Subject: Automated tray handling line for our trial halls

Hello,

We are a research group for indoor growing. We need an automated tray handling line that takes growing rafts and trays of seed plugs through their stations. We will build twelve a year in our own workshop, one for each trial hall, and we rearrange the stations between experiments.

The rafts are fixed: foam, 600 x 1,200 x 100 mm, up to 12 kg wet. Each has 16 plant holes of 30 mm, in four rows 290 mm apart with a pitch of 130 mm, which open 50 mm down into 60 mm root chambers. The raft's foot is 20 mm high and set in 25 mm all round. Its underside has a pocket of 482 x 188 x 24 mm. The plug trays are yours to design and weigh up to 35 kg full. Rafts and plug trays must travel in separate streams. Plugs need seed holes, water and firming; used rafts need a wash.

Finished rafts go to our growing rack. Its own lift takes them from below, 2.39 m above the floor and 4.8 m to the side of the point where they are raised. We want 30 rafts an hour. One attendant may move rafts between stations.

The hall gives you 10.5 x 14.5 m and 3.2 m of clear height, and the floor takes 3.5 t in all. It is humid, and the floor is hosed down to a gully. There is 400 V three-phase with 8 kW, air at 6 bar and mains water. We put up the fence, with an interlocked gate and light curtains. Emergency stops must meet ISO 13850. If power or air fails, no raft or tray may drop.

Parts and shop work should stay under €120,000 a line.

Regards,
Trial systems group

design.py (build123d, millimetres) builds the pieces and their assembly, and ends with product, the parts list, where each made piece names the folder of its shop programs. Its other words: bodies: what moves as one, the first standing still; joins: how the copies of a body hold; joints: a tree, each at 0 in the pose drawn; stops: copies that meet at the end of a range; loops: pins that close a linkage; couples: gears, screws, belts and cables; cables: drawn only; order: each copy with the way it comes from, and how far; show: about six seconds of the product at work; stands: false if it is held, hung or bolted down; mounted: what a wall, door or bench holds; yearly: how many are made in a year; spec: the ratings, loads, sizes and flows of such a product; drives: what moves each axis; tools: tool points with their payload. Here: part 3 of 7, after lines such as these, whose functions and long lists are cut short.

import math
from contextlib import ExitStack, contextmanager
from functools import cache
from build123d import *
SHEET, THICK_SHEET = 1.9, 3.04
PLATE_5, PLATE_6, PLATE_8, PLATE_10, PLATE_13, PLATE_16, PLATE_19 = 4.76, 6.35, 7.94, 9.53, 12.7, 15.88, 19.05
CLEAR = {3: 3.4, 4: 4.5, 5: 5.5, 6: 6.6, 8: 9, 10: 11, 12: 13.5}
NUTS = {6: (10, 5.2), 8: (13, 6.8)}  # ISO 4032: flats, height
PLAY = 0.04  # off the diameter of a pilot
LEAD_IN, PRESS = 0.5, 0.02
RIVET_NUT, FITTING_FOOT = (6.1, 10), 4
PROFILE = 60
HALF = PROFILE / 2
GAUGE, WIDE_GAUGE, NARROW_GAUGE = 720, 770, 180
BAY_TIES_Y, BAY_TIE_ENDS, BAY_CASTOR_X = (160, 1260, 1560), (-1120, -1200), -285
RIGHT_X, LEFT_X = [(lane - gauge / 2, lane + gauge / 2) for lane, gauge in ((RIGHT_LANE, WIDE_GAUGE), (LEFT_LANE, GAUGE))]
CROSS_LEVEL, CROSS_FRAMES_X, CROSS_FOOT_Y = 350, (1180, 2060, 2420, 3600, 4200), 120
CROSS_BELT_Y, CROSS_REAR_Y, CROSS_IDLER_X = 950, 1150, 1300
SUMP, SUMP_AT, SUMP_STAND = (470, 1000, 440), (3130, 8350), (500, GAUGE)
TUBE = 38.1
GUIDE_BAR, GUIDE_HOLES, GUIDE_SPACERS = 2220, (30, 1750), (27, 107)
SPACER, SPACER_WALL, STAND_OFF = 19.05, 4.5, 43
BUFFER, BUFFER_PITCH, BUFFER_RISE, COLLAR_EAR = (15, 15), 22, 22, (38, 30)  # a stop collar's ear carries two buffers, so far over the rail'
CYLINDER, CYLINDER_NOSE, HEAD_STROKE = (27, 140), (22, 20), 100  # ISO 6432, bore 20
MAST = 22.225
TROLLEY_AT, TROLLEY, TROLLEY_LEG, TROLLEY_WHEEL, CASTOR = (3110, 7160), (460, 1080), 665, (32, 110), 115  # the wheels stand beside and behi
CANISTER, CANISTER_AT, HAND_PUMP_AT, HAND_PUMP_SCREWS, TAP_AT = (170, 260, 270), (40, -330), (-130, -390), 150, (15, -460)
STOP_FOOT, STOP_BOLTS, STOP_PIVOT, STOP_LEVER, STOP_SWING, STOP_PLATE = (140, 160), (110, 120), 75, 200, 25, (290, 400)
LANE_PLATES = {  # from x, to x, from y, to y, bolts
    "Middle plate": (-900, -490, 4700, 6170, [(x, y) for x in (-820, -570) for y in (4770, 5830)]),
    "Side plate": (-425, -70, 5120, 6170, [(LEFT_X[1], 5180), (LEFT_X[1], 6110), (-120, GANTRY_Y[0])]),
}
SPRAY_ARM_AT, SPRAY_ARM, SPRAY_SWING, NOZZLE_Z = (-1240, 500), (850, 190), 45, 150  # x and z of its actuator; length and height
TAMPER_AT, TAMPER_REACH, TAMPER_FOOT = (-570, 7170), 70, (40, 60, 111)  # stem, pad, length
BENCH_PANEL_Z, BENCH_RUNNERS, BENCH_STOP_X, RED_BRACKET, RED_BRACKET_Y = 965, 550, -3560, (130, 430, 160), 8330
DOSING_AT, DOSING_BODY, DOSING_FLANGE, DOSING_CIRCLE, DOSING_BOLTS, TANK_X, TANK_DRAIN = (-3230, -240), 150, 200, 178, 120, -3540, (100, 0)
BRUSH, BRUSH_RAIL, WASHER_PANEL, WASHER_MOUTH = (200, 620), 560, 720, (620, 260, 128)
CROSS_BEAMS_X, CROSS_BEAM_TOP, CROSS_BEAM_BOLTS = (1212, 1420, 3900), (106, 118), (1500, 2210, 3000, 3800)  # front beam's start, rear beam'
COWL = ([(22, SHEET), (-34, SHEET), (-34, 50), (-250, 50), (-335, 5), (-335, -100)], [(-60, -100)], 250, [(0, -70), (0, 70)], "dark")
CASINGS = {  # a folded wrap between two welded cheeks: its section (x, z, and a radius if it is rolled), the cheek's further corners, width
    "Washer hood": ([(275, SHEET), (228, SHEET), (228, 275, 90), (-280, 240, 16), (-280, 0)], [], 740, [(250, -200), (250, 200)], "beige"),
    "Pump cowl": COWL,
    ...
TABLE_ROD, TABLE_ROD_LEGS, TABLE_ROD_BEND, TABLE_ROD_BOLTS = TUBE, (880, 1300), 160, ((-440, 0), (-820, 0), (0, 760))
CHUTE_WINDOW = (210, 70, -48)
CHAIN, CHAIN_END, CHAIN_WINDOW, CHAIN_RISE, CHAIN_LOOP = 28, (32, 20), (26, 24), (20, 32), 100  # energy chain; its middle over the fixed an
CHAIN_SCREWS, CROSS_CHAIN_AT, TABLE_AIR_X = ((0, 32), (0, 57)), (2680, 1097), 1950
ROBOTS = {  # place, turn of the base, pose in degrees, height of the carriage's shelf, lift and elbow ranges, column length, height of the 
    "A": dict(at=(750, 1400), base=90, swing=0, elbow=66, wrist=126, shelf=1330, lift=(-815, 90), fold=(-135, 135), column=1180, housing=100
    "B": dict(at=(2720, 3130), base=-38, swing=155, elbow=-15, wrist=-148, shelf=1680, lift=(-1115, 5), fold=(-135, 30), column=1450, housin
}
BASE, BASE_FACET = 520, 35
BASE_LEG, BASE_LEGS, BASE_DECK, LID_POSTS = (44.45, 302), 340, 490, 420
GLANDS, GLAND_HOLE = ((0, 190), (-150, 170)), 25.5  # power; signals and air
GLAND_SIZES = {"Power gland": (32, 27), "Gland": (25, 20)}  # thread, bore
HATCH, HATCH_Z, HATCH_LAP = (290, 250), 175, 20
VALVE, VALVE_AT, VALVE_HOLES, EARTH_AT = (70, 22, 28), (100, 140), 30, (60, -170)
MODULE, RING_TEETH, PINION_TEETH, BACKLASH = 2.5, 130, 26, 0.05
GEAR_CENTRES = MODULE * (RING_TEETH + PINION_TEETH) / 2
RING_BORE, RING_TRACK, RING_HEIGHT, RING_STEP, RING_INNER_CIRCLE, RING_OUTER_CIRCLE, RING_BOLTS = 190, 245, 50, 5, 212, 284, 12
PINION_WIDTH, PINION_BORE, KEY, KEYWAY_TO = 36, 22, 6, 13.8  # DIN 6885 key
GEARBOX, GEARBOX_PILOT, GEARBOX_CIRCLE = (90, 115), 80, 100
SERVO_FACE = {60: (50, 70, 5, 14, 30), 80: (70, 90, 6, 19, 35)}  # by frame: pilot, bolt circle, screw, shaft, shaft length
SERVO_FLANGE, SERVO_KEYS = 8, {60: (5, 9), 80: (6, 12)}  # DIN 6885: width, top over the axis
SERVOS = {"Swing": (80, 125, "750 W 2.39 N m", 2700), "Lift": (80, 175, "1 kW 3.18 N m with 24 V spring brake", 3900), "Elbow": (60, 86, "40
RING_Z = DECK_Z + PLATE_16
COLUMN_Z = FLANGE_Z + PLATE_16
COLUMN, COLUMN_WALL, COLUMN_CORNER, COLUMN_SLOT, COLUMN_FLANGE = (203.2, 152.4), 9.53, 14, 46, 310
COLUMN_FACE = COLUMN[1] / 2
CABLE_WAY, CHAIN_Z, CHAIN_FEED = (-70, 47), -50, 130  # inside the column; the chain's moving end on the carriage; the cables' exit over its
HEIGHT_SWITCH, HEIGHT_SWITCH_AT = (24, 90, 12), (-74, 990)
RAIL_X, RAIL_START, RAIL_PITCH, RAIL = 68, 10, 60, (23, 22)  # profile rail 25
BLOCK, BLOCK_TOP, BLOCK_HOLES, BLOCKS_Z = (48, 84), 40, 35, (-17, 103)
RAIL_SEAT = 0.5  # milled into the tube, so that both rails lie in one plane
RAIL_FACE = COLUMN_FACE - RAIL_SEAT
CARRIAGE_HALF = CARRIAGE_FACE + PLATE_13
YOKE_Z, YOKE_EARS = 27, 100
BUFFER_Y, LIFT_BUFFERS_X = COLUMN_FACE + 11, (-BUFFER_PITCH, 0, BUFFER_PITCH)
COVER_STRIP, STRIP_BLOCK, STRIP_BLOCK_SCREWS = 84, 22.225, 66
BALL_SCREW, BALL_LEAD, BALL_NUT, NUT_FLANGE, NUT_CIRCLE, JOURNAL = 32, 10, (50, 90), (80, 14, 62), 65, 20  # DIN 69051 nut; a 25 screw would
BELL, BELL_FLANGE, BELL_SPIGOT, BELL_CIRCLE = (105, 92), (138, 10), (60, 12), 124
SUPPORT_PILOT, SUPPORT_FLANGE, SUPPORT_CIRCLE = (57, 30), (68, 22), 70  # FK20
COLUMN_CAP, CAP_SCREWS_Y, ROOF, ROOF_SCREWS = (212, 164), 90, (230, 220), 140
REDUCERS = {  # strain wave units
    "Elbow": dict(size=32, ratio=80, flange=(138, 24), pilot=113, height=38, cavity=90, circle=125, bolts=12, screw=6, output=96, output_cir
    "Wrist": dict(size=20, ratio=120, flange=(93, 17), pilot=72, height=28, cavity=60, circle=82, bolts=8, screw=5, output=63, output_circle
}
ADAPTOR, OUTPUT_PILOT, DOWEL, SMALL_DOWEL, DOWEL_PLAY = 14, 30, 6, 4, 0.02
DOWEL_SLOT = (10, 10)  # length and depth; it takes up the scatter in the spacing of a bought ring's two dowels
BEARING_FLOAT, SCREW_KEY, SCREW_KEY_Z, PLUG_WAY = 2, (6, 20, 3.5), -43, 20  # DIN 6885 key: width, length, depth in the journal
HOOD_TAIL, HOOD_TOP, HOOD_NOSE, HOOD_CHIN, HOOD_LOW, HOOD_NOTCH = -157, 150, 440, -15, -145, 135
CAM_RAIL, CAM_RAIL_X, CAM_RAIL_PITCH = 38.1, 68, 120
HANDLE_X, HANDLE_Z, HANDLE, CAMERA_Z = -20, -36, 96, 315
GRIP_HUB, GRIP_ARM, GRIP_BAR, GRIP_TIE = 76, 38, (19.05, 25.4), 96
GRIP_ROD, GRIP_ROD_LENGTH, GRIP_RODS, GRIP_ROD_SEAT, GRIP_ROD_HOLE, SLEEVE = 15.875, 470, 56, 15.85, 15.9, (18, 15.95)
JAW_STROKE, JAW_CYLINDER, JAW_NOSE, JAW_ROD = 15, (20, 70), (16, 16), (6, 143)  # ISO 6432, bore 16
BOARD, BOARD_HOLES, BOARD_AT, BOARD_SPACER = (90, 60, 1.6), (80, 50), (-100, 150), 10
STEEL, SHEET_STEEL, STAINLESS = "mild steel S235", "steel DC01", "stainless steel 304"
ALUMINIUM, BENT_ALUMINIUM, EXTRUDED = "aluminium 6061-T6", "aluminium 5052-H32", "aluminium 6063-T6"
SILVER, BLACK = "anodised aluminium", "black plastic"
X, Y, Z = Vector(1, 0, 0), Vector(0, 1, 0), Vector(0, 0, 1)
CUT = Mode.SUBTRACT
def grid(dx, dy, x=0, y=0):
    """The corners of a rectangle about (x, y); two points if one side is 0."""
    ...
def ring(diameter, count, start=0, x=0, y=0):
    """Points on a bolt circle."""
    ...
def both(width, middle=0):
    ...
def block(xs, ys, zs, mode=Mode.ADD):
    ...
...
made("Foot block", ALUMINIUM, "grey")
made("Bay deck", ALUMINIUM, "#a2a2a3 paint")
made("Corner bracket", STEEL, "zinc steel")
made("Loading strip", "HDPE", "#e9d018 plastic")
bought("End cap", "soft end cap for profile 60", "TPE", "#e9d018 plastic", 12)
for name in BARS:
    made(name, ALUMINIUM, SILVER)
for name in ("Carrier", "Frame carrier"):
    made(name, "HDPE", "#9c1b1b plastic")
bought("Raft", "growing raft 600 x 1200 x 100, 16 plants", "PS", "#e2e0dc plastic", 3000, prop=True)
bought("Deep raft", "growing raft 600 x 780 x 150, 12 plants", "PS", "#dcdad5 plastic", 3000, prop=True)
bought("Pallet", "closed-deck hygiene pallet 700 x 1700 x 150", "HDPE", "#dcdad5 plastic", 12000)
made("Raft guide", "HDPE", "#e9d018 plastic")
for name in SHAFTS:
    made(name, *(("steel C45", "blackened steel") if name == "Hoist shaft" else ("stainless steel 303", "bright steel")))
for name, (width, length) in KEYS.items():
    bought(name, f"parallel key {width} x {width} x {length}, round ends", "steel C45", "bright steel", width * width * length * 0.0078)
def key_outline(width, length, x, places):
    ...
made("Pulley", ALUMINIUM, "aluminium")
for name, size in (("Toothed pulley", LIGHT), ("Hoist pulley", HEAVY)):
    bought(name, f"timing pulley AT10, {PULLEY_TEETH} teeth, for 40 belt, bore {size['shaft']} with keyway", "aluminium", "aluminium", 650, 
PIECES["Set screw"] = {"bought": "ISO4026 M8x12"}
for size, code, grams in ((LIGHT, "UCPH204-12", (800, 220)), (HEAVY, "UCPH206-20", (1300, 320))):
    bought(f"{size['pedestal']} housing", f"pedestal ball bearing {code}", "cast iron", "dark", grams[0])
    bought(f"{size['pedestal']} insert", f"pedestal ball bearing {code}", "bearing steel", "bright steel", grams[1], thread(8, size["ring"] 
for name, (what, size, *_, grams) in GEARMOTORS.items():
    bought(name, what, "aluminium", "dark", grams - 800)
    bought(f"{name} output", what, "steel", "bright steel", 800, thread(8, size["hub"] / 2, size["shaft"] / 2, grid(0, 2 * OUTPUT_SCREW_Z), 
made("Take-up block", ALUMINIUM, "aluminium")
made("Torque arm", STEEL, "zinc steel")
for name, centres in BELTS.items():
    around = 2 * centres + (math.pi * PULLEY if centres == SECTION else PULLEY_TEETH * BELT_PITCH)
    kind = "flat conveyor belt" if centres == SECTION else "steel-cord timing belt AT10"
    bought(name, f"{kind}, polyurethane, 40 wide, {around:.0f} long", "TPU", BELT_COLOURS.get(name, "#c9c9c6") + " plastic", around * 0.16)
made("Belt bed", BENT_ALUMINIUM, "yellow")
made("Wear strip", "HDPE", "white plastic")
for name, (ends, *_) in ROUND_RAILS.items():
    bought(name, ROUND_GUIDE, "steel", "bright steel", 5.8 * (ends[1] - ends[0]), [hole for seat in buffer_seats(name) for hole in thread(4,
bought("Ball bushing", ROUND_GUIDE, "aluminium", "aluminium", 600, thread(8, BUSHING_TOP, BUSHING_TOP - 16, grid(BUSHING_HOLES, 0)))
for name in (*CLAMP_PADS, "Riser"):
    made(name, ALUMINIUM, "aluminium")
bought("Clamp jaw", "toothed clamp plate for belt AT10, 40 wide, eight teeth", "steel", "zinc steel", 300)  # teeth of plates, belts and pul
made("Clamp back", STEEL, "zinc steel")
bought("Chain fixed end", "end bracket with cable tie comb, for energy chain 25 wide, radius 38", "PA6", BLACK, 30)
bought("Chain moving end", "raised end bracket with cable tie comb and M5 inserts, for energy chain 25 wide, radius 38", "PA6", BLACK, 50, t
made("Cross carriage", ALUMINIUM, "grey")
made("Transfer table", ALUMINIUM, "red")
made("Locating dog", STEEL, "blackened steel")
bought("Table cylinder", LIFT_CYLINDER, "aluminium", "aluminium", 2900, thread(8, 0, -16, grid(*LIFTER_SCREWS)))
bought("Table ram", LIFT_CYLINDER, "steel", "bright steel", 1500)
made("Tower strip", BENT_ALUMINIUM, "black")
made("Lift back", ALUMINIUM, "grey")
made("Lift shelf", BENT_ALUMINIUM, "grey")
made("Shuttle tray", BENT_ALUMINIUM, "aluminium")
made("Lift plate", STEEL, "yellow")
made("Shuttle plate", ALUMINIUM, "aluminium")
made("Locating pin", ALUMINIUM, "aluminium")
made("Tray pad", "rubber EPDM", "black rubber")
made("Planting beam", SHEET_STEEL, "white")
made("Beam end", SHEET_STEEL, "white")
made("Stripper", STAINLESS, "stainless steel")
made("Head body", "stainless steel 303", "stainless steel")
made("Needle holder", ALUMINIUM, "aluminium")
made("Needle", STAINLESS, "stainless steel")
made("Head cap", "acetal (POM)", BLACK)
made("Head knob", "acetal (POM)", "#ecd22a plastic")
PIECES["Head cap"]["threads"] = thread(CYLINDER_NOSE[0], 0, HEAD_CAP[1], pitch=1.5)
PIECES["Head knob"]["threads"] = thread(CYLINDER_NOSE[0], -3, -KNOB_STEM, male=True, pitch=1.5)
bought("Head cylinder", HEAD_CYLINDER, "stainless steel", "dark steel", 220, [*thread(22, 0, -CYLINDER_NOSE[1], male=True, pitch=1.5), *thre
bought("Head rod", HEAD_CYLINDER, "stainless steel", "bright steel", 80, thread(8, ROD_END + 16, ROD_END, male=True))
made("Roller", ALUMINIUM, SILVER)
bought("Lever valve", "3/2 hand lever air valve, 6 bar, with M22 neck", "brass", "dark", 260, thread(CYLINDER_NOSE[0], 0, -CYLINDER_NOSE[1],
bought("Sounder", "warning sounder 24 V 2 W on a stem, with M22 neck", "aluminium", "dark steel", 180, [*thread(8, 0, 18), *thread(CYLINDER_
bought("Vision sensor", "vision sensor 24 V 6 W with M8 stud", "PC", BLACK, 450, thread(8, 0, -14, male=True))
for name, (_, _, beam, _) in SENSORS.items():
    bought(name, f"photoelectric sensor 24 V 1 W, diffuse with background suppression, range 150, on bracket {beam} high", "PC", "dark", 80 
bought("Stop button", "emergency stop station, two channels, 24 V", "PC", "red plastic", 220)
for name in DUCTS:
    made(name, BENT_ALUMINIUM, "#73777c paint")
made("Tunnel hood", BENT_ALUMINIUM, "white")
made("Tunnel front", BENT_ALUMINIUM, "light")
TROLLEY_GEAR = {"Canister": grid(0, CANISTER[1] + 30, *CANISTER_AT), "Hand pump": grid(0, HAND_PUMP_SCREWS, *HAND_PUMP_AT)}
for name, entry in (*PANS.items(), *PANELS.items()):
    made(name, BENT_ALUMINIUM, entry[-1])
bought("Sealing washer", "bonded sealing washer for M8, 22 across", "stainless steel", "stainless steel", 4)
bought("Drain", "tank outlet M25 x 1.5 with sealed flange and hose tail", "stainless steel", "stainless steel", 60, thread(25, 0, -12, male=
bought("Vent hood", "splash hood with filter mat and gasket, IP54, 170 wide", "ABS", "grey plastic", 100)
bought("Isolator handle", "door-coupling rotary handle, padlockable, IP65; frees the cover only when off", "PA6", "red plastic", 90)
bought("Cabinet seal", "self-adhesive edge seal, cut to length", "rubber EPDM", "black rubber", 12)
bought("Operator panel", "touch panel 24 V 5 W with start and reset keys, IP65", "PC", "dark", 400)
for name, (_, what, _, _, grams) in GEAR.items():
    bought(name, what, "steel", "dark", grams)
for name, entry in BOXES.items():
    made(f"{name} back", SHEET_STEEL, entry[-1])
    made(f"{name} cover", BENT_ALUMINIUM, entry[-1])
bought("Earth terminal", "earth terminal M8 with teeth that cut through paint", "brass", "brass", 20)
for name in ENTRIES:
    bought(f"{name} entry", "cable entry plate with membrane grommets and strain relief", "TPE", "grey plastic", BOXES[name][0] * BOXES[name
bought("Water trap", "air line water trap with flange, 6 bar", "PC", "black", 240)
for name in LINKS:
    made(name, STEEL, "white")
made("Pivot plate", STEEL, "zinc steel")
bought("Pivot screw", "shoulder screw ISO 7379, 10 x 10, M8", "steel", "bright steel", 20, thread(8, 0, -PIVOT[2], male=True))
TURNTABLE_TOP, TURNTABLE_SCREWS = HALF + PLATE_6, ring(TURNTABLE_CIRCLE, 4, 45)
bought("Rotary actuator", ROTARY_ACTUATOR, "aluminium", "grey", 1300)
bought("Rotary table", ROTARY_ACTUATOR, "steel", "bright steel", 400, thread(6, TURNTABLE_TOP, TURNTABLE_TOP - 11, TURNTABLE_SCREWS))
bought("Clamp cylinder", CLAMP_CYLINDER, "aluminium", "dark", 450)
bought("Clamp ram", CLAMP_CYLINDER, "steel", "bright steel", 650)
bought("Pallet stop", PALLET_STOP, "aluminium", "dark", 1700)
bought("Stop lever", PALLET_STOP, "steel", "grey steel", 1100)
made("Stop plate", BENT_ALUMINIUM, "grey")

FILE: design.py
def make_stop_plate():
    with BuildPart() as plate:
        extrude(rounded(*STOP_PLATE, 90), amount=THICK_SHEET)
        holes(CLEAR[8], grid(STOP_BOLTS[0], 0))
    return plate.part


for name in LANE_PLATES:
    made(name, BENT_ALUMINIUM, "#a2a2a3 paint")
GUIDE_STARTS = [BAY_TIES_Y[2] - GUIDE_HOLES[0] + k * GUIDE_BAR for k in range(3)]


def make_lane_plate(name):
    left, right, front, back, bolts = LANE_PLATES[name]
    with BuildPart() as plate:
        extrude(outline([(left, front), (right, front), (right, back), (left, back)], corner=25), amount=THICK_SHEET)
        holes(CLEAR[8], bolts)
        holes(SPACER + 2, [(LEFT_X[1], y + hole) for y in GUIDE_STARTS for hole in GUIDE_HOLES])  # round the guide bar's spacers
    return plate.part


made("Tamper plate", ALUMINIUM, "aluminium")
made("Tamper foot", "acetal (POM)", "#b31d16 plastic")
TAMPER_BOLTS = grid(50, 0, y=TAMPER_REACH)


def make_tamper_plate():
    with BuildPart() as plate:
        extrude(outline(symmetric([(24, -24), (42, TAMPER_REACH + 20)]), corner=8), amount=PLATE_13)
        holes(CYLINDER_NOSE[0])
        holes(CLEAR[8], TAMPER_BOLTS)
    return plate.part


def make_tamper_foot():
    stem, pad, length = TAMPER_FOOT
    with BuildPart() as foot:
        turned((0, 0), (pad, 0), (pad, 14), (stem, 24), (stem, length), (0, length))
        tapped(8, 18, [(0, 0)], Plane.XY.offset(length))
    return foot.part


def cheek_of(name):
    return "Pump cowl cheek" if CASINGS[name] is COWL else f"{name} cheek"


for name, entry in CASINGS.items():
    made(name, BENT_ALUMINIUM, entry[-1])
    made(cheek_of(name), BENT_ALUMINIUM, entry[-1])
ARM_NOSE = Plane(sum((Vector(x, 0, z) for x, z in CASINGS["Spray arm"][0][2:4]), Vector()) / 2, x_dir=Y, z_dir=Z - X)

def make_casing(name):
    path, _, width, bolts, _ = CASINGS[name]
    with BuildPart() as wrap:
        extrude(folded(path, SHEET), amount=width / 2, both=True)
        if bolts:
            boss(CLEAR[8], 0, SHEET, bolts, mode=CUT)
        if name == "Washer hood":  # vent
            top = wrap.faces().filter_by(GeomType.PLANE).sort_by(Axis.Z)[-1]
            extrude(rounded(width - 80, 90, 20, plane=Plane(top.center(), x_dir=Y, z_dir=top.normal_at())), amount=-SHEET, mode=CUT)
        if name == "Filling chute":
            extrude(rounded(*CHUTE_WINDOW[:2], 10, [(0, CHUTE_WINDOW[2])], Plane.YZ.offset(path[-1][0])), amount=SHEET, mode=CUT)
        if name == "Dosing tank":
            holes(GLAND_HOLE, [TANK_DRAIN])
        if name == "Spray arm":
            boss(CLEAR[6], 0, SHEET, TURNTABLE_SCREWS, mode=CUT)
            extrude(openings(110, 44, [(x, 0) for x in (50, 330, 610)], Plane.XY.offset(SPRAY_ARM[1])), amount=-SHEET, mode=CUT)
            boss(GLAND_HOLE, -SHEET, 0, plane=ARM_NOSE, mode=CUT)
            boss(GLAND_HOLE, -SHEET, 0, [(0, NOZZLE_Z)], Plane.YZ.offset(SPRAY_ARM[0]), CUT)
    return wrap.part


def make_casing_cheek(name):
    path, further, *_ = CASINGS[name]
    corners = [*path[path[0][1] == SHEET:], *further]  # without the foot flange
    with BuildPart() as cheek:
        extrude(outline([p[:2] for p in corners], Plane.XZ), amount=SHEET / 2, both=True)
        for x, z, radius, *_ in [(*p, bend_radius(SHEET)) for p in corners]:
            fillet(cheek.edges().filter_by(Axis.Y).sort_by_distance((x, 0, z))[0], radius + SHEET)
    return cheek.part


BULKHEAD_THREAD = thread(25, 0, -10, male=True, pitch=1.5)
bought("Spray nozzle", "deflector fan nozzle with M25 bulkhead neck and hose socket", "PP", BLACK, 25, BULKHEAD_THREAD)
bought("Water valve", "solenoid water valve 24 V 6 W on a bracket", "stainless steel", "stainless steel", 420)
bought("Air valve", "5/2 solenoid valve 24 V 2 W on a bracket, with exhaust throttles", "aluminium", "black", 260)


def make_spray_nozzle():
    with BuildPart() as nozzle:
        turned((10.2, -10), (25, -10), (25, 0), (34, 0), (34, 8), (20, 12), (20, 36), (0, 36), (0, 30), (10.2, 20))
        block((0, 20), both(20), (20, 26), CUT)  # the fan leaves toward +x
    return nozzle.part


def make_water_valve():
    with BuildPart() as valve:
        block((-14, 110), both(44), (0, FITTING_FOOT))
        extrude(rounded(90, 40, 6, [(65, 0)]), amount=34)
        boss(40, 0, 76, [(85, 0)])
        holes(CLEAR[8])
    return valve.part


def make_air_valve():
    with BuildPart() as valve:
        block((-14, 40), both(40), (0, FITTING_FOOT))
        extrude(rounded(80, 56, 5, [(58, 0)]), amount=36)
        boss(28, 90, 130, [(0, 20)], Plane.YZ)  # coil
        holes(CLEAR[8])
    return valve.part


bought("Sump", "drain lifting station, 180 litres, with pump 24 V 60 W and float switch", "HDPE", BLACK, 14000)
SUMP_BOLTS = grid(SUMP_STAND[0], SUMP_STAND[1] - 200)


def make_sump():
    """Tank, lid and pump are one solid"""
    width, length, height = SUMP
    with BuildPart() as tank:
        extrude(rounded(width, length, 20), amount=height)
        extrude(rounded(width + 24, length + 24, 30, plane=Plane.XY.offset(height)), amount=-25)
        extrude(rounded(60, 50, 8, SUMP_BOLTS), amount=FITTING_FOOT)
        holes(CLEAR[8], SUMP_BOLTS)
    return tank.part


DOSING_PUMP = "progressive cavity dosing pump with gear motor 24 V 60 W, 4 N m, and nozzle"
bought("Dosing pump", DOSING_PUMP, "aluminium", "grey", 6200)
bought("Dosing rotor", DOSING_PUMP, "stainless steel", "bright steel", 900)
made("Pump plate", STEEL, "zinc steel")
DOSING_SCREWS = ring(DOSING_CIRCLE, 4, 45)


def make_dosing_pump():
    """Its flange stands on z = 0: the motor above; gear, open lantern, stator and nozzle below."""
    body = DOSING_BODY
    with BuildPart() as pump:
        turned((0, 215), (body - 40, 215), (body - 10, 195), (body - 10, 30), (body - 30, 20), (body - 30, 10), (DOSING_FLANGE, 10), (DOSING_FLANGE, 0), (body, 0), (body, -100), (76, -135), (76, -240), (50, -255), (50, -360), (16, -400), (8, -400), (8, -350), (20.1, -350), (20.1, -80.05), (60.1, -80.05), (60.1, -39.95), (0, -39.95))
        extrude(rounded(44, 60, 10, [(0, -180)], Plane.XZ), amount=body, both=True, mode=CUT)
        extrude(rounded(80, 50, 6, [(0, 70)], Plane.XZ), amount=body / 2 + 15)  # terminal box
        holes(CLEAR[6], DOSING_SCREWS)
    return pump.part


def make_dosing_rotor():
    with BuildPart() as rotor:
        turned((0, -345), (20, -345), (20, -80), (60, -80), (60, -40), (0, -40))
    return rotor.part


def make_pump_plate():
    with BuildPart() as plate:
        boss(DOSING_FLANGE + 20, 0, PLATE_10)
        block(both(DOSING_FLANGE + 20), (0, HALF - DOSING_AT[1]), (0, PLATE_10))
        holes(DOSING_BODY + 1)
        holes(6, DOSING_SCREWS)
        holes(CLEAR[8], grid(DOSING_BOLTS, 0, y=-DOSING_AT[1]))
    return plate.part


BRUSH_ROLLER = "brush roller with sealed drum motor 24 V 80 W, 5 N m, IP69K"
bought("Brush axle", BRUSH_ROLLER, "stainless steel", "stainless steel", 5200)
bought("Brush drum", BRUSH_ROLLER, "PA6", BLACK, 3800)
BRUSH_AXIS = 22


def make_brush_axle():
    with BuildPart() as axle:
        boss(30, *both(GAUGE), [(0, BRUSH_AXIS)], Plane.YZ)
        boss(70, *both(BRUSH[1] - 200), [(0, BRUSH_AXIS)], Plane.YZ)  # motor
        for x in both(GAUGE):
            block(both(50, x), both(50), (0, 2 * BRUSH_AXIS))
        holes(CLEAR[8], grid(GAUGE, 0))
    return axle.part


def make_brush_drum():
    """Its bristles are one solid"""
    with BuildPart() as drum:
        boss(BRUSH[0], *both(BRUSH[1]), plane=Plane.YZ)
        holes(30.1, plane=Plane.YZ)
        boss(70.1, *both(BRUSH[1] - 199.9), plane=Plane.YZ, mode=CUT)
    return drum.part


made("Table rod", ALUMINIUM, SILVER)
bought("Table sensor", "capacitive sensor 24 V 1 W on a saddle", "PC", "#ecd22a plastic", 140)


def make_table_rod():
    """A fence on two sides of the low table, against which a raft is squared."""
    with BuildPart() as rod:
        with BuildLine() as line:
            FilletPolyline((-TABLE_ROD_LEGS[0], 0), (0, 0), (0, TABLE_ROD_LEGS[1]), radius=TABLE_ROD_BEND)
        with BuildSketch(Plane.YZ.offset(-TABLE_ROD_LEGS[0])):
            Circle(TABLE_ROD / 2)
        sweep(path=line.line)
        holes(CLEAR[8], TABLE_ROD_BOLTS)
    return rod.part


def make_table_sensor():
    with BuildPart() as sensor:
        block((-20, 14), both(30), (0, FITTING_FOOT))
        extrude(outline([(-76, -50), (-26, -50), (-14, -10), (-14, 22), (-56, 22), (-76, -10)], Plane.XZ, 5), amount=30, both=True)
        block(both(200), both(TABLE_ROD + 0.4), (-50, 0), CUT)
        holes(CLEAR[8])
    return sensor.part


made("Red bracket", BENT_ALUMINIUM, "red")
RED_BRACKET_BOLTS = grid(0, RED_BRACKET[1] - 130)


def make_red_bracket():
    """A cradle in which a carrier stands on edge beside the bench."""
    width, length, height = RED_BRACKET
    with BuildPart() as cradle:
        extrude(folded([(-width / 2, height), (-width / 2, 0), (width / 2, 0), (width / 2, 40)], THICK_SHEET), amount=length / 2, both=True)
        extrude(outline([(110 - length / 2, height), (150 - length / 2, height / 2), (length / 2, 45), (length / 2, height)], Plane.YZ), amount=-width, mode=CUT)
        holes(CLEAR[8], RED_BRACKET_BOLTS)
    return cradle.part


for name in ("Front beam", "Rear beam"):
    made(name, BENT_ALUMINIUM, SILVER)
CROSS_BEAM_POINTS = [(x, 0) for x in CROSS_BEAM_BOLTS]
CHAIN_BED = CROSS_CHAIN_AT[1] - CROSS_BELT_Y - NARROW_GAUGE / 2


def make_front_beam():
    """A smooth shroud before the cross transfer's belt; z = 0 lies on its profile."""
    (start, _, end), top, front = CROSS_BEAMS_X, CROSS_BEAM_TOP[0], -HALF - SHEET
    with BuildPart() as beam:
        extrude(folded([(44, top), (front, top, 8), (front, -PROFILE)], SHEET, Plane.YZ.offset(start)), amount=end - start, dir=X)
        extrude(rounded(PROFILE + 4, 2 * PROFILE + 4, 3, [(x, -PROFILE) for x in CROSS_FRAMES_X[1:4]], Plane.XZ), amount=PROFILE, mode=CUT)  # over the frames
        holes(CLEAR[8], [(x, -HALF) for x in CROSS_BEAM_BOLTS], Plane.XZ)
    return beam.part


def make_rear_beam():
    """It shrouds the belt from behind, and its floor is the energy chain's bed."""
    (_, start, end), top, front = CROSS_BEAMS_X, CROSS_BEAM_TOP[1], -42
    with BuildPart() as beam:
        extrude(folded([(36, top), (front, top, 8), (front, 0, 3), (CHAIN_BED + 21, 0)], SHEET, Plane.YZ.offset(start)), amount=end - start, dir=X)
        holes(CLEAR[8], [*CROSS_BEAM_POINTS, *[(CROSS_CHAIN_AT[0] - y, CHAIN_BED) for _, y in CHAIN_SCREWS]])
        extrude(openings(40, 16, [(TABLE_AIR_X, CHAIN_BED)]), amount=SHEET, mode=CUT)  # way for the table's air lines
        boss(14, top / 2, top, CROSS_BEAM_POINTS, mode=CUT)  # ways for the screws and their key
    return beam.part


# ================================================================ trolley
TROLLEY_TUBES = {"Trolley leg": TROLLEY_LEG, "Trolley side": TROLLEY[1] - TUBE, "Trolley end": TROLLEY[0] - TUBE}
TROLLEY_WALL, TROLLEY_CORNER, TROLLEY_MID, TROLLEY_APRON = 2, 3, 300, 130
TROLLEY_BEARER_Y = -250  # a cross tube under canister and pump
for name in (*TROLLEY_TUBES, "Castor plate"):
    made(name, STEEL, "light")
made("Trolley apron", SHEET_STEEL, "grey")
bought("Castor", "braked swivel castor 80 with M12 stem", "steel", "dark", 650, thread(12, 0, 20, male=True))
PIECES["Nut"], PIECES["Rod nut"] = {"bought": "ISO4032 M8"}, {"bought": "ISO4032 M6"}


def make_trolley_tube(name):
    with BuildPart() as tube:
        extrude(box_section(TUBE, TUBE, TROLLEY_WALL, TROLLEY_CORNER), amount=TROLLEY_TUBES[name] / 2, both=True)
        if name == "Trolley end":
            holes(CLEAR[8], plane=Plane.YZ)
    return tube.part


def make_trolley_apron():
    with BuildPart() as apron:
        block(both(TROLLEY[0] - TUBE), (0, SHEET), (-TROLLEY_APRON, 0))
        holes(7, grid(TROLLEY[0] - 3 * TUBE, 0, y=-25), Plane.XZ)
    return apron.part


def make_castor_plate():
    with BuildPart() as plate:
        extrude(rounded(2 * TROLLEY_WHEEL[0] + TUBE - 12, 50, 5), amount=PLATE_13)
        holes(12)
    return plate.part


bought("Canister", "nutrient canister, 10 litres, with foot tabs", "HDPE", "#b9a516 plastic", 700)
bought("Hand pump", "hand diaphragm pump with foot", "PP", "#c8281c plastic", 650)
bought("Tap", "dosing tap with M25 bulkhead neck", "PP", BLACK, 90, BULKHEAD_THREAD)


def make_canister():
    (width, length, height), (x, y) = CANISTER, CANISTER_AT
    with BuildPart() as can:
        extrude(rounded(width, length, 25, [CANISTER_AT]), amount=height)
        fillet(can.edges().group_by(Axis.Z)[-1], 20)
        boss(50, 0, height + 22, [(x, y - 70)])
        extrude(rounded(40, length + 56, 6, [CANISTER_AT]), amount=FITTING_FOOT)
        holes(CLEAR[8], TROLLEY_GEAR["Canister"])
    return can.part


def make_hand_pump():
    """Body and plunger are one solid"""
    with BuildPart() as pump:
        extrude(rounded(60, HAND_PUMP_SCREWS + 26, 8, [HAND_PUMP_AT]), amount=FITTING_FOOT)
        for diameter, low, high in ((100, 0, 70), (120, 40, 52), (20, 0, 130), (56, 130, 150)):
            boss(diameter, low, high, [HAND_PUMP_AT])
        holes(CLEAR[8], TROLLEY_GEAR["Hand pump"])
    return pump.part


def make_tap():
    with BuildPart() as tap:
        turned((0, -10), (25, -10), (25, 0), (36, 0), (36, 12), (22, 20), (22, 75), (32, 80), (32, 95), (0, 95))
        boss(14, -70, 0, [(0, 62)], Plane.XZ)
    return tap.part


def make_castor():
    """Stem, fork and wheel are one solid"""
    wheel, trail = 80, 30
    with BuildPart() as castor:
        boss(12, 0, 20)
        boss(56, -16, 0)
        extrude(outline([(-26, -14), (26, -14), (trail + 12, wheel / 2 - CASTOR - 10), (trail - 12, wheel / 2 - CASTOR - 10)], Plane.YZ), amount=20, both=True)
        boss(wheel, -15, 15, [(trail, wheel / 2 - CASTOR)], Plane.YZ)
    return castor.part


def make_nut(size):
    flats, height = NUTS[size]
    with BuildPart() as nut:
        with BuildSketch():
            RegularPolygon(flats / 2, 6, major_radius=False)
        extrude(amount=height)
        holes(size)
    return nut.part


# ================================================================ column robots: bought drive parts
for name, (frame, _, rating, grams) in SERVOS.items():
    what = f"AC servo motor 230 V {rating}, flange {frame}, absolute encoder, keyed plugs"
    bought(f"{name} motor", what, "aluminium", "black", 0.75 * grams)
    bought(f"{name} rotor", what, "steel", "bright steel", 0.25 * grams)


def make_servo_motor(name):
    """The flange's face lies on z = 0, the case below it."""
    frame, length, *_ = SERVOS[name]
    pilot, circle, screw, shaft, _ = SERVO_FACE[frame]
    encoder = 22
    with BuildPart() as case:
        extrude(rounded(frame, frame, 5), amount=encoder - length)
        for x, y in ring(circle, 4, 45):  # the corners are relieved for the screws
            block((x - math.copysign(screw + 1, x), 2 * x), (y - math.copysign(screw + 1, y), 2 * y), (-length, -SERVO_FLANGE), CUT)
        boss(frame - 16, -length, encoder - length)
        block((0, frame / 2), both(20), (3 - length, encoder - length))  # sockets
        boss(pilot - PLAY, 0, 3)
        holes(CLEAR[screw], ring(circle, 4, 45))
        boss(shaft + 0.1, 8 - length, 3, mode=CUT)
        boss(frame / 2 + 1, encoder + 6 - length - 0.05, -11.95, mode=CUT)
    return case.part


def make_servo_rotor(name):
    frame, length, *_ = SERVOS[name]
    *_, shaft, shaft_length = SERVO_FACE[frame]
    with BuildPart() as rotor:
        boss(shaft, 10 - length, shaft_length)
        chamfer(rotor.edges().sort_by(Axis.Z)[-1], LEAD_IN)
        boss(frame / 2, 28 - length, -12)
        block((0, SERVO_KEYS[frame][1]), both(SERVO_KEYS[frame][0]), (6, shaft_length - 2))
    return rotor.part


def keyway(frame, zs, side=1):
    width, top = SERVO_KEYS[frame]
    block((0, side * (top + 0.3)), both(width), zs, CUT)


def flange_bolts(name):
    r = REDUCERS[name]
    return ring(r["circle"], r["bolts"], 180 / r["bolts"])


def output_bolts(name):
    r = REDUCERS[name]
    return ring(r["output_circle"], r["output_bolts"], 45)


DOWEL_POINT = (REDUCERS["Wrist"]["output_circle"] / 2, 0)
for name, r in REDUCERS.items():
    what = f"strain wave reducer, sealed unit {r['size']}, {r['ratio']} to 1, with crossed roller bearing and keyed hub"
    bought(f"{name} reducer", what, "steel", "blackened steel", 0.55 * r["grams"])
    bought(f"{name} flexspline", what, "steel", "bright steel", 0.35 * r["grams"], thread(r["output_screw"], -r["height"], 1.8 * r["output_screw"] - r["height"], output_bolts(name)))
    bought(f"{name} wave generator", what, "steel", "bright steel", 0.1 * r["grams"])


def make_reducer(name):
    """Circular spline and outer bearing ring: the flange stands on z = 0, the output lies below."""
    r = REDUCERS[name]
    (flange, top), low, bore = r["flange"], 2 - r["height"], r["output"] + 0.1
    with BuildPart() as case:
        turned((flange, 0), (flange, top), (r["cavity"], top), (r["cavity"], -5), (bore, -5), (bore, low + 13), (bore + 6, low + 10), (bore, low + 7), (bore, low), (r["pilot"] - PLAY, low), (r["pilot"] - PLAY, 0))
        holes(CLEAR[r["screw"]], flange_bolts(name))
    return case.part


def make_flexspline(name):
    """The cup with its output flange; the row of crossed rollers is one ridge."""
    r = REDUCERS[name]
    low, rim, cup, output = -r["height"], r["flange"][1] - 3.5, r["cavity"] - 0.4, r["output"]
    with BuildPart() as spline:
        turned((0, low - 4), (OUTPUT_PILOT - 1, low - 4), (OUTPUT_PILOT - PLAY, low - 3.5), (OUTPUT_PILOT - PLAY, low), (output, low), (output, low + 9), (output + 6, low + 12), (output, low + 15), (output, -6), (cup, -6), (cup, rim), (cup - 7, rim), (cup - 7, -6), (0, -6))
        boss(cup - 3, rim - 12.55, rim - 1.45, mode=CUT)  # race of the wave generator's bearing
        boss(r["output_screw"], low, low + 1.8 * r["output_screw"], output_bolts(name), mode=CUT)
        if name == "Wrist":
            boss(DOWEL, low, low + 8, [DOWEL_POINT], mode=CUT)
    return spline.part


def make_wave_generator(name):
    r = REDUCERS[name]
    with BuildPart() as plug:
        boss(r["cavity"] - 3.6, r["flange"][1] - 16, r["flange"][1] - 5)
        boss(30, r["flange"][1] - 16, r["flange"][1] + 4)
        holes(SERVO_FACE[60][3])
        keyway(60, (0, r["flange"][1] + 4), -1)
    return plug.part


PLANETARY = "planetary gearbox 90, 20 to 1, keyed shaft 22, keyed hub 19"
PINION_Z = PLATE_16 + RING_STEP  # above the gearbox's face
bought("Swing gearbox", PLANETARY, "steel", "dark", 2600, thread(6, -GEARBOX[1], 14 - GEARBOX[1], ring(SERVO_FACE[80][1], 4)))
bought("Gearbox output", PLANETARY, "steel", "bright steel", 1000, thread(8, PINION_Z + PINION_WIDTH - 1, PINION_Z + PINION_WIDTH - 21))
bought("Gearbox input", PLANETARY, "steel", "bright steel", 300)


def make_swing_gearbox():
    side, length = GEARBOX
    with BuildPart() as case:
        extrude(rounded(side, side, 6), amount=-10)
        boss(GEARBOX_PILOT - PLAY, -length, 5)
        extrude(rounded(80, 80, 5, plane=Plane.XY.offset(-length).rotated((0, 0, 45))), amount=16)
        holes(CLEAR[8], ring(GEARBOX_CIRCLE, 4, 45))
        boss(6, -length, 14 - length, ring(SERVO_FACE[80][1], 4), mode=CUT)
        holes(30.1)
        boss(64.1, -62, -14.95, mode=CUT)
        boss(44.1, -length, -62, mode=CUT)
        boss(56.1, -85.05, -69.95, mode=CUT)
        boss(SERVO_FACE[80][0], -length, 4 - length, mode=CUT)
    return case.part


def make_gearbox_output():
    end = PINION_Z + PINION_WIDTH - 1
    with BuildPart() as shaft:
        turned((0, -61.95), (64, -61.95), (64, -15), (30, -15), (30, PINION_Z), (PINION_BORE - 0.02, PINION_Z), (PINION_BORE - 0.02, end - LEAD_IN), (PINION_BORE - 1, end), (0, end))
        block((0, KEYWAY_TO - 0.3), both(KEY - 0.02), (PINION_Z + 3, end - 3))
        boss(8, end - 20, end, mode=CUT)
    return shaft.part


def make_gearbox_input():
    with BuildPart() as hub:
        boss(44, 8 - GEARBOX[1], -62.5)
        boss(56, -85, -70)  # bearing
        boss(SERVO_FACE[80][3], -GEARBOX[1], 38 - GEARBOX[1], mode=CUT)
        keyway(80, (-GEARBOX[1], 38 - GEARBOX[1]))
    return hub.part


INNER_DOWELS, OUTER_DOWELS = ring(RING_INNER_CIRCLE, 2), ring(RING_OUTER_CIRCLE, 2, 15)
SLEWING_RING = "slewing ring bearing, bore 190, sealed, outer gear module 2.5, 130 teeth"
bought("Slewing inner ring", SLEWING_RING, "bearing steel", "ground steel", 6500)
bought("Slewing gear ring", SLEWING_RING, "bearing steel", "ground steel", 11800, thread(10, RING_HEIGHT, RING_HEIGHT - 20, ring(RING_OUTER_CIRCLE, RING_BOLTS)))


def make_slewing_inner_ring():
    track, middle, top = RING_TRACK - 0.1, RING_HEIGHT / 2, RING_HEIGHT - RING_STEP
    with BuildPart() as inner:
        turned((RING_BORE, 0), (track, 0), (track, middle - 7), (track + 14, middle), (track, middle + 7), (track, top), (RING_BORE, top))
        with Locations(*[(x, y, top) for x, y in ring(RING_INNER_CIRCLE, RING_BOLTS, 15)]):
            CounterBoreHole(CLEAR[8] / 2, 7.5, 10)
        boss(DOWEL - PRESS, 0, 8, INNER_DOWELS, mode=CUT)
    return inner.part


def make_slewing_gear_ring():
    middle = RING_HEIGHT / 2
    with BuildPart() as outer:
        extrude(spur(RING_TEETH), amount=RING_HEIGHT)
        split(bisect_by=Plane.XY.offset(RING_STEP))
        revolve(outline([(0, 0), (RING_TRACK / 2, 0), (RING_TRACK / 2, middle - 7), (RING_TRACK / 2 + 7, middle), (RING_TRACK / 2, middle + 7), (RING_TRACK / 2, RING_HEIGHT), (0, RING_HEIGHT)], Plane.XZ), Axis.Z, mode=CUT)
        boss(10, RING_HEIGHT - 20, RING_HEIGHT, ring(RING_OUTER_CIRCLE, RING_BOLTS), mode=CUT)
        boss(DOWEL - PRESS, RING_HEIGHT - 8, RING_HEIGHT, OUTER_DOWELS, mode=CUT)
    return outer.part


def rail_length(robot):
    return ROBOTS[robot]["column"] - 2 * RAIL_START


def rail_holes(robot):
    """Heights above the column's foot."""
    return range(RAIL_START + 20, RAIL_START + rail_length(robot) - 8, RAIL_PITCH)


def screw_length(robot):
    """The ball thread, from the lower bearing to the upper one."""
    return PLATE_16 - BELL_SPIGOT[1] + ROBOTS[robot]["column"] + PLATE_16 - SUPPORT_PILOT[1]


PROFILE_RAIL = "profile rail 25 with two carriages, 26.5 kN, cut to length"
BALL_SCREW_SET = "ball screw and nut 32 x 10, 47 kN, cut to length"
NUT_BOLTS = ring(NUT_CIRCLE, 4, 45)
for robot in ROBOTS:
    bought(f"Lift rail {robot}", PROFILE_RAIL, "bearing steel", "blackened steel", 3.21 * rail_length(robot))
    top = screw_length(robot)
    bought(f"Ball screw {robot}", BALL_SCREW_SET, "bearing steel", "bright steel", 5.8 * top + 280, thread(JOURNAL, top + 53, top + 65, male=True, pitch=1))
bought("Lift block", PROFILE_RAIL, "bearing steel", "ground steel", 510, thread(6, BLOCK_TOP, BLOCK_TOP - 8, grid(BLOCK_HOLES, BLOCK_HOLES), Plane.XZ))
bought("Ball nut", BALL_SCREW_SET, "bearing steel", "grey steel", 950)


def rail_section(play=0):
    half, waist, height = RAIL[0] / 2 + play, 8.3 + play, RAIL[1] + play
    return outline(symmetric([(half, 0), (half, -10), (waist, -13), (waist, -15), (half, -18), (half, -height)]))


def make_lift_rail(robot):
    """Stands along z on the face y = 0."""
    with BuildPart() as rail:
        extrude(rail_section(), amount=rail_length(robot))
        with Locations(Plane.XZ.offset(RAIL[1])), Locations(*[(0, z - RAIL_START) for z in rail_holes(robot)]):
            CounterBoreHole(3.5, 5.5, 9)
    return rail.part


def make_lift_block():
    with BuildPart() as carriage:
        block(both(BLOCK[0]), (-BLOCK_TOP, -5.5), both(58))
        block(both(BLOCK[0] - 2), (2 - BLOCK_TOP, -5.5), both(BLOCK[1]))  # end caps with wipers
        extrude(rail_section(0.05), amount=BLOCK[1], both=True, mode=CUT)
        boss(6, BLOCK_TOP - 8, BLOCK_TOP, grid(BLOCK_HOLES, BLOCK_HOLES), Plane.XZ, CUT)
    return carriage.part


def make_ball_screw(robot):
    with BuildPart() as screw:
        boss(JOURNAL, -56, screw_length(robot) + 65)
        chamfer(screw.edges().filter_by(GeomType.CIRCLE), LEAD_IN)
        boss(JOURNAL + 5, 0, screw_length(robot))  # shoulders for the bearings' inner rings
        boss(BALL_SCREW, 5, screw_length(robot) - 5)
        extrude(key_outline(*SCREW_KEY[:2], JOURNAL / 2 - SCREW_KEY[2], [SCREW_KEY_Z]), amount=SCREW_KEY[0], mode=CUT)
    return screw.part


def make_ball_nut():
    flange, thickness, flats = NUT_FLANGE
    with BuildPart() as nut:
        boss(flange, -thickness, 0)
        block(both(flats), both(flange), (-thickness, 0), Mode.INTERSECT)
        holes(CLEAR[8], NUT_BOLTS)
        boss(BALL_NUT[0] - PLAY, 0, BALL_NUT[1] - thickness)
        holes(BALL_SCREW + 0.1)
    return nut.part


SUPPORT_UNIT = "screw support bearing unit FK20, paired angular-contact bearings, with lock nut"
bought("Support housing", SUPPORT_UNIT, "steel", "blackened steel", 900)
bought("Support inner", SUPPORT_UNIT, "bearing steel", "bright steel", 300, thread(JOURNAL, 53, 64, pitch=1))
COUPLING_SCREWS = [(0, 11), (0, 55)]
bought("Coupling", "bellows coupling 55 x 66, bores 19 and 20, both with keyway", "aluminium", "aluminium", 300, thread(8, 27.5, JOURNAL / 2, COUPLING_SCREWS, Plane.XZ))
PIECES["Bearing inner ring"] = {"bought": "BEARING 6004"}
PIECES["Bearing outer ring"] = {"bought": "BEARING 6004"}
BEARING = (20, 42, 12)


def make_support_housing():
    with BuildPart() as housing:
        boss(SUPPORT_PILOT[0] - PLAY, 0, SUPPORT_PILOT[1])
        extrude(rounded(SUPPORT_FLANGE[0], SUPPORT_FLANGE[0], 8, plane=Plane.XY.offset(SUPPORT_PILOT[1])), amount=SUPPORT_FLANGE[1])
        holes(CLEAR[6], ring(SUPPORT_CIRCLE, 4, 45))
        holes(30.1)
        boss(40.1, 9.95, 38.05, mode=CUT)
    return housing.part


def make_support_inner():
    with BuildPart() as inner:
        boss(30, 0, 53)
        boss(40, 10, 38)
        block(both(32), both(32), (53, 64))  # lock nut
        holes(JOURNAL)
    return inner.part


def make_coupling():
    with BuildPart() as coupling:
        turned((19, 0), (55, 0), (55, 22), (46, 22), (46, 44), (55, 44), (55, 66), (JOURNAL, 66), (JOURNAL, 33), (19, 33))
        keyway(80, (0, 33))
        block((0, JOURNAL / 2 + 2.8), both(SCREW_KEY[0]), (33, 66), CUT)
        boss(8, 0, 28, COUPLING_SCREWS, Plane.XZ, CUT)
    return coupling.part


def make_bearing_inner_ring():
    with BuildPart() as inner:
        boss(27, 0, BEARING[2])
        holes(BEARING[0])
    return inner.part


def make_bearing_outer_ring():
    with BuildPart() as outer:
        boss(BEARING[1], 0, BEARING[2])
        chamfer(outer.edges().filter_by(GeomType.CIRCLE), 0.3)
        holes(27.6)
    return outer.part

bought("Buffer", "rubber buffer 15 x 15 with M4 stud", "rubber NR", "black rubber", 6, thread(4, 0, -10, male=True))
for name, (size, _) in GLAND_SIZES.items():
    bought(name, f"conduit gland M{size} x 1.5", "PA6", "nickel", size * size / 21, thread(size, 0, -8, male=True, pitch=1.5))
    bought(f"{name} nut", f"gland lock nut M{size} x 1.5", "brass", "nickel", size / 3.5, thread(size, 0, 3, pitch=1.5))
bought("Height switch", "flat photoelectric reference switch 24 V 1 W, diffuse with background suppression, range 60", "PC", "#c8140f plastic", 40)  # it sees the side of the hood pass
bought("Tag reader", "radio tag reader 24 V 5 W with guard and M12 neck", "PC", "#c8140f plastic", 700, thread(12, 0, 14, male=True))
bought("Barrel camera", "barrel camera 24 V 3 W with M12 stud", "aluminium", "black", 150, thread(12, 0, -8, male=True, pitch=1))
bought("Bow handle", "bow handle with feet, holes 96 apart", "stainless steel", "stainless steel", 90)
bought("Board spacer", "spacer sleeve 3.2 x 6 x 10", "PA6", BLACK, 1)
PIECES["Dowel"] = {"bought": "ISO2338 6x16"}
PIECES["Small dowel"] = {"bought": "ISO2338 4x16"}
HEIGHT_SWITCH_SCREWS = grid(0, HEIGHT_SWITCH[1] - 20)


def make_buffer():
    with BuildPart() as buffer:
        boss(BUFFER[0], 0, BUFFER[1])
        boss(4, -10, 0)
    return buffer.part


def make_height_switch():
    with BuildPart() as case:
        extrude(rounded(*HEIGHT_SWITCH[:2], 3), amount=HEIGHT_SWITCH[2])
        with Locations(*[(x, y, HEIGHT_SWITCH[2]) for x, y in HEIGHT_SWITCH_SCREWS]):
            CounterBoreHole(CLEAR[4] / 2, 4, 4)
    return case.part


def make_gland(name):
    size, bore = GLAND_SIZES[name]
    with BuildPart() as gland:
        with BuildSketch():
            RegularPolygon(size / 2 + 2.5, 6, major_radius=False)
        extrude(amount=8)
        boss(size + 4, 8, 26)
        boss(size, -8, 0)
        holes(bore)
    return gland.part


def make_gland_nut(name):
    size, _ = GLAND_SIZES[name]
    with BuildPart() as nut:
        with BuildSketch():
            RegularPolygon(size / 2 + 2.5, 6, major_radius=False)
        extrude(amount=3)
        holes(size)
    return nut.part


def make_tag_reader():
    neck, height = 10, 180
    with BuildPart() as reader:
        boss(12, 0, 14)
        boss(46, -neck, 0)
        extrude(rounded(66, 80, 8, plane=Plane.XY.offset(-neck)), amount=-height)
        for x in both(50):  # guard hoops
            extrude(box_section(90, 130, 8, 14, Plane.YZ.offset(x).shift_origin((x, -75, -neck - height / 2))), amount=4, both=True)
    return reader.part


def make_barrel_camera():
    with BuildPart() as camera:
        turned((0, -8), (12, -8), (12, 0), (40, 0), (40, 25), (32, 25), (32, 55), (42, 55), (42, 90), (0, 90))
    return camera.part


def make_bow_handle():
    with BuildPart() as handle:
        extrude(box_section(HANDLE - 14, 60, 10, 14, Plane.XZ), amount=5, both=True)
        split(bisect_by=Plane.XY)
        extrude(rounded(18, 12, 3, grid(HANDLE, 0)), amount=5)
        holes(CLEAR[4], grid(HANDLE, 0))
    return handle.part


def make_board_spacer():
    with BuildPart() as sleeve:
        boss(6, 0, BOARD_SPACER)
        holes(3.2)
    return sleeve.part


def make_dowel(diameter):
    with BuildPart() as pin:
        boss(diameter, 0, 16)
        chamfer(pin.edges().filter_by(GeomType.CIRCLE), LEAD_IN)
    return pin.part


PENCIL_CYLINDER = "round air cylinder ISO 6432, bore 16, stroke 15, 6 bar, with extended rod"
bought("Jaw cylinder", PENCIL_CYLINDER, "stainless steel", "stainless steel", 85, thread(JAW_NOSE[0], 0, -JAW_NOSE[1], male=True, pitch=1.5))
bought("Jaw rod", PENCIL_CYLINDER, "stainless steel", "bright steel", 35, thread(JAW_ROD[0], JAW_ROD[1] - 35, JAW_ROD[1], male=True))
bought("Sleeve", "dry polymer plain bearing for a 5/8 inch shaft, 18 across, 19 long", "PA6", "grey plastic", 2)


def make_jaw_cylinder():
    with BuildPart() as barrel:
        boss(JAW_CYLINDER[0], 0, JAW_CYLINDER[1])
        boss(JAW_NOSE[0], -JAW_NOSE[1], JAW_CYLINDER[1] + JAW_NOSE[1])
        boss(16.06, 20, 28 + JAW_STROKE, mode=CUT)
        boss(JAW_ROD[0] + 0.06, 20, JAW_ROD[1], mode=CUT)
    return barrel.part


def make_jaw_rod():
    with BuildPart() as rod:
        boss(JAW_ROD[0], 20, JAW_ROD[1])
        boss(16, 20, 28)
    return rod.part


def make_sleeve():
    with BuildPart() as sleeve:
        boss(SLEEVE[0] + PRESS, *both(GRIP_BAR[0]))
        chamfer(sleeve.edges().filter_by(GeomType.CIRCLE), LEAD_IN)
        holes(SLEEVE[1])
    return sleeve.part


bought("Signal lamp", "LED signal lamp 24 V 1 W with M6 stud", "PC", "#d8201c plastic", 30, thread(6, 0, -12, male=True))
bought("Range sensor", "laser range sensor 24 V 1 W with M6 stud", "PC", BLACK, 50, thread(6, 0, -12, male=True))
bought("Approach sensor", "ultrasonic sensor 24 V 1 W with M10 stud", "stainless steel", "grey steel", 70, thread(10, 0, -14, male=True))


def make_signal_lamp():
    with BuildPart() as lamp:
        extrude(rounded(46, 20, 6), amount=22)
        fillet(lamp.edges().group_by(Axis.Z)[-1], 4)
        boss(6, -12, 0)
    return lamp.part


def make_range_sensor():
    with BuildPart() as sensor:
        extrude(rounded(20, 20, 4), amount=40)
        boss(16, 0, 34, [(0, 20)], Plane.YZ)
        boss(6, -12, 0)
    return sensor.part


def make_approach_sensor():
    with BuildPart() as sensor:
        turned((0, -14), (10, -14), (10, 0), (24, 0), (24, 48), (20, 50), (0, 50))
    return sensor.part


# ================================================================ column robots: base
for name in ("Base plate", "Base leg", "Base deck", "Lid post"):
    made(name, STEEL, "dark")
for name in ("Base front shell", "Base rear shell", "Base lid", "Base hatch"):
    made(name, SHEET_STEEL, "grey")
made("Pinion", "alloy steel 42CrMo4", "steel")
made("Pinion washer", STEEL, "zinc steel")
made("Driver board", "FR4", "green")
LID_POST = COLUMN_Z - SHEET - RING_Z
BOARD_SCREWS, VALVE_SCREWS = grid(*BOARD_HOLES, *BOARD_AT), grid(VALVE_HOLES, 0, *VALVE_AT)
HATCH_SCREWS = grid(HATCH[0] + HATCH_LAP, HATCH[1] + HATCH_LAP, y=HATCH_Z)
bought("Jaw valve", "5/2 double solenoid valve 24 V 2 W, with inlet check valve and exhaust throttles", "aluminium", "dark", 110)  # without power or supply it stays as it is and keeps its air, so the jaws stay shut


def base_outline(inset=0):
    half, facet = BASE / 2 - inset, BASE / 2 - BASE_FACET - inset / 2
    return symmetric([(facet, -half), (half, -facet), (half, facet), (facet, half)])


def make_base_plate():
    with BuildPart() as plate:
        extrude(outline(base_outline(), corner=5), amount=PLATE_16)
        holes(18, [*grid(BASE - 80, 200), *grid(200, BASE - 80)])  # for floor anchors
        holes(220)
        tapped(3, 10, [*BOARD_SCREWS, *VALVE_SCREWS], Plane.XY.offset(PLATE_16))
        holes(8, [EARTH_AT])
    return plate.part


def make_base_leg():
    with BuildPart() as leg:
        boss(BASE_LEG[0], 0, BASE_LEG[1])
        tapped(12, 24, [(0, 0)], Plane.XY.offset(BASE_LEG[1]))
    return leg.part


def dowel_slot(point, z=0):
    """It points at the swing axis."""
    with BuildSketch(level(z)) as sketch:
        with Locations(point):
            SlotOverall(DOWEL_SLOT[0], DOWEL + DOWEL_PLAY, rotation=math.degrees(math.atan2(point[1], point[0])))
    return sketch.sketch


def make_base_deck():
    with BuildPart() as deck:
        extrude(rounded(BASE_DECK - 20, BASE_DECK + 10, 40), amount=PLATE_16)
        holes(RING_BORE)
        holes(GEARBOX_PILOT, [(0, GEAR_CENTRES)])
        holes(8, [*ring(RING_INNER_CIRCLE, RING_BOLTS, 15), *ring(GEARBOX_CIRCLE, 4, 45, y=GEAR_CENTRES)])
        holes(CLEAR[12], grid(BASE_LEGS, BASE_LEGS))
        holes(DOWEL + DOWEL_PLAY, INNER_DOWELS[:1])  # with the slot and the gearbox's bore it fixes the gears' centre distance
        extrude(dowel_slot(INNER_DOWELS[1], PLATE_16), amount=-DOWEL_SLOT[1], mode=CUT)
    return deck.part


def make_lid_post():
    with BuildPart() as post:
        boss(MAST, 0, LID_POST)
        tapped(6, 14, [(0, 0)], Plane.XY.offset(LID_POST))
    return post.part


def base_shell(gland):
    half, facet = BASE / 2, BASE / 2 - BASE_FACET
    with BuildPart() as shell:
        extrude(folded(symmetric([(-half, 0), (-half, -facet), (-facet, -half)]), SHEET, Plane.XY.offset(PLATE_16 + 1)), amount=COLUMN_Z - SHEET - PLATE_16 - 1, dir=Z)
        if gland:
            for (size, _), place in zip(GLAND_SIZES.values(), GLANDS):
                holes(size + 0.5, [place], Plane.XZ)
        else:  # both motors, the board and the valve are changed through this opening
            extrude(rounded(*HATCH, 15, [(0, HATCH_Z)], Plane.XZ), amount=BASE, mode=CUT)
            holes(RIVET_NUT[0], HATCH_SCREWS, Plane.XZ)
    return shell.part


def make_base_front_shell():
    return base_shell(True)


def make_base_rear_shell():
    return base_shell(False)


def make_base_hatch():
    with BuildPart() as hatch:
        extrude(rounded(HATCH[0] + 2 * HATCH_LAP, HATCH[1] + 2 * HATCH_LAP, 10, [(0, HATCH_Z)]), amount=SHEET)
        holes(CLEAR[4], HATCH_SCREWS)
    return hatch.part


def make_jaw_valve():
    with BuildPart() as valve:
        block(both(VALVE[0]), both(VALVE[1]), (0, VALVE[2]))
        with Locations(*[(x, y, VALVE[2]) for x, y in grid(VALVE_HOLES, 0)]):
            CounterBoreHole(CLEAR[3] / 2, 3.25, VALVE[2] / 2)
    return valve.part


def make_base_lid():
    with BuildPart() as lid:
        extrude(outline(base_outline(), corner=4), amount=SHEET)
        holes(COLUMN_FLANGE + 6)
        holes(CLEAR[6], grid(LID_POSTS, LID_POSTS))
    return lid.part


def make_pinion():
    with BuildPart() as pinion:
        extrude(spur(PINION_TEETH), amount=PINION_WIDTH)
        with Locations((0, 0, PINION_WIDTH), underside()):
            CounterSinkHole(PINION_BORE / 2, PINION_BORE / 2 + LEAD_IN, counter_sink_angle=90)
        block((0, KEYWAY_TO), both(KEY), (0, PINION_WIDTH), CUT)
    return pinion.part


def make_pinion_washer():
    with BuildPart() as washer:
        boss(36, 0, PLATE_5)
        holes(CLEAR[8])
    return washer.part


def make_driver_board():
    """Switches the two coils of the jaws' valve."""
    with BuildPart() as board:
        block(both(BOARD[0]), both(BOARD[1]), (0, BOARD[2]))
        holes(3.2, grid(*BOARD_HOLES))
    return board.part


# ================================================================ column robots: column, with the rails on its -y face
for robot in ROBOTS:
    made(f"Column {robot}", STEEL, "grey")
    made(f"Cam rail {robot}", STEEL, "light")
    made(f"Cover strip {robot}", SHEET_STEEL, "#625c62 paint")
for name in ("Column flange", "Column cap"):
    made(name, STEEL, "grey")
made("Head cover", SHEET_STEEL, "grey")
made("Roof", SHEET_STEEL, "light")
made("Tilted lid", SHEET_STEEL, "light")
made("Strip block", STEEL, "zinc steel")
made("Yoke", STEEL, "dark")
made("Motor bell", ALUMINIUM, "aluminium")
CAP_SCREWS, CAP_DOWELS = grid(COLUMN[0] - COLUMN_WALL, CAP_SCREWS_Y), grid(COLUMN[0] - COLUMN_WALL, 0)
CHAIN_FACES = {  # the column's face on which the energy chain hangs, from its fixed leg; the side of the moving leg
    "A": (Plane((CABLE_WAY[0], COLUMN_FACE, 0), x_dir=-X, z_dir=Y), -1),
    "B": (Plane((-COLUMN[0] / 2, CABLE_WAY[1], 0), x_dir=-Y, z_dir=-X), 1),
}
SWITCH_FACE = Plane((HEIGHT_SWITCH_AT[0], COLUMN_FACE, HEIGHT_SWITCH_AT[1]), x_dir=-X, z_dir=Y)


def fixed_end(robot):
    """The seat of the chain's fixed end, from the column's foot: halfway along the moving end's travel."""
    r, (face, _) = ROBOTS[robot], CHAIN_FACES[robot]
    return face.shift_origin(face.origin + Z * round(r["shelf"] + CHAIN_Z + sum(r["lift"]) / 2 - COLUMN_Z))


def moving_end(robot):
    """The seat of the chain's moving end, inside the carriage's cover."""
    face, side = CHAIN_FACES[robot]
    gap = CARRIAGE_HALF - COLUMN_FACE if robot == "A" else -HOOD_TAIL - THICK_SHEET - COLUMN[0] / 2
    return Plane(face.from_local_coords((side * CHAIN_LOOP, CHAIN_Z, gap)), x_dir=-face.x_dir, z_dir=-face.z_dir)


def strip_blocks(robot):
    """Heights above the column's foot of the two blocks that carry the cover strip and the buffers."""
    r = ROBOTS[robot]
    yoke, reach = r["shelf"] + YOKE_Z - COLUMN_Z, BUFFER[1] + STRIP_BLOCK / 2
    return yoke + r["lift"][0] - reach, yoke + 2 * PLATE_16 + r["lift"][1] + reach


def strip_screws(robot):
    return [(x, z) for z in strip_blocks(robot) for x in both(STRIP_BLOCK_SCREWS)]


def slot_foot(robot):
    return round(strip_blocks(robot)[0])


def rail_seats(robot):
    """Their corners on the column's face; they run out at both ends."""
    half, ends = RAIL[0] / 2 + 0.1, both(ROBOTS[robot]["column"] + 24, ROBOTS[robot]["column"] / 2)
    return [[(x + dx, z) for dx, z in symmetric([(half, z) for z in ends])] for x in both(2 * RAIL_X)]


def make_column(robot):
    length = ROBOTS[robot]["column"]
    with BuildPart() as column:
        extrude(box_section(*COLUMN, COLUMN_WALL, COLUMN_CORNER), amount=length)
        extrude(rounded(COLUMN_SLOT, length, 12, [(0, slot_foot(robot) + length / 2)], Plane.XZ), amount=COLUMN[1], mode=CUT)  # the yoke's slot
        for seat in rail_seats(robot):
            extrude(outline(seat, Plane.XZ.offset(RAIL_FACE)), amount=RAIL_SEAT, dir=-Y, mode=CUT)
        boss(6, 0, COLUMN[1], [(x, z) for x in both(2 * RAIL_X) for z in rail_holes(robot)], Plane.XZ, CUT)
        boss(5, 0, COLUMN[1], strip_screws(robot), Plane.XZ, CUT)
        boss(5, -COLUMN[1], 0, cam_rail_screws(robot), Plane.XZ, CUT)
        tapped(5, 16, CAP_SCREWS, Plane.XY.offset(length))
        reamed(SMALL_DOWEL - PRESS, 10, CAP_DOWELS, Plane.XY.offset(length))
        boss(8, -COLUMN_WALL, 0, CHAIN_SCREWS, fixed_end(robot), CUT)
        boss(BUSH[0], -COLUMN_WALL, 0, [(0, CHAIN_FEED)], fixed_end(robot), CUT)
        if robot == "B":
            boss(4, -COLUMN_WALL, 0, HEIGHT_SWITCH_SCREWS, SWITCH_FACE, CUT)
    return column.part


def cam_rail_screws(robot):
    return [(CAM_RAIL_X, z) for z in range(CAM_RAIL_PITCH // 2, rail_length(robot), CAM_RAIL_PITCH)]


def make_cam_rail(robot):
    with BuildPart() as bar:
        block(both(CAM_RAIL, CAM_RAIL_X), (COLUMN_FACE, COLUMN_FACE + PLATE_5), (RAIL_START, RAIL_START + rail_length(robot)))
        holes(CLEAR[5], cam_rail_screws(robot), Plane.XZ)
    return bar.part


def make_cover_strip(robot):
    with BuildPart() as strip:
        block(both(COVER_STRIP), (-SHEET, 0), (RAIL_START + 5, RAIL_START + rail_length(robot)))
        holes(CLEAR[5], strip_screws(robot), Plane.XZ)
    return strip.part


def make_strip_block():
    with BuildPart() as bar:
        block(both(COVER_STRIP), (-STRIP_BLOCK, 0), both(STRIP_BLOCK))
        holes(CLEAR[5], grid(STRIP_BLOCK_SCREWS, 0), Plane.XZ)
        tapped(4, 12, [(x, COLUMN_FACE - BUFFER_Y) for x in LIFT_BUFFERS_X], Plane.XY.offset(STRIP_BLOCK / 2))
    return bar.part
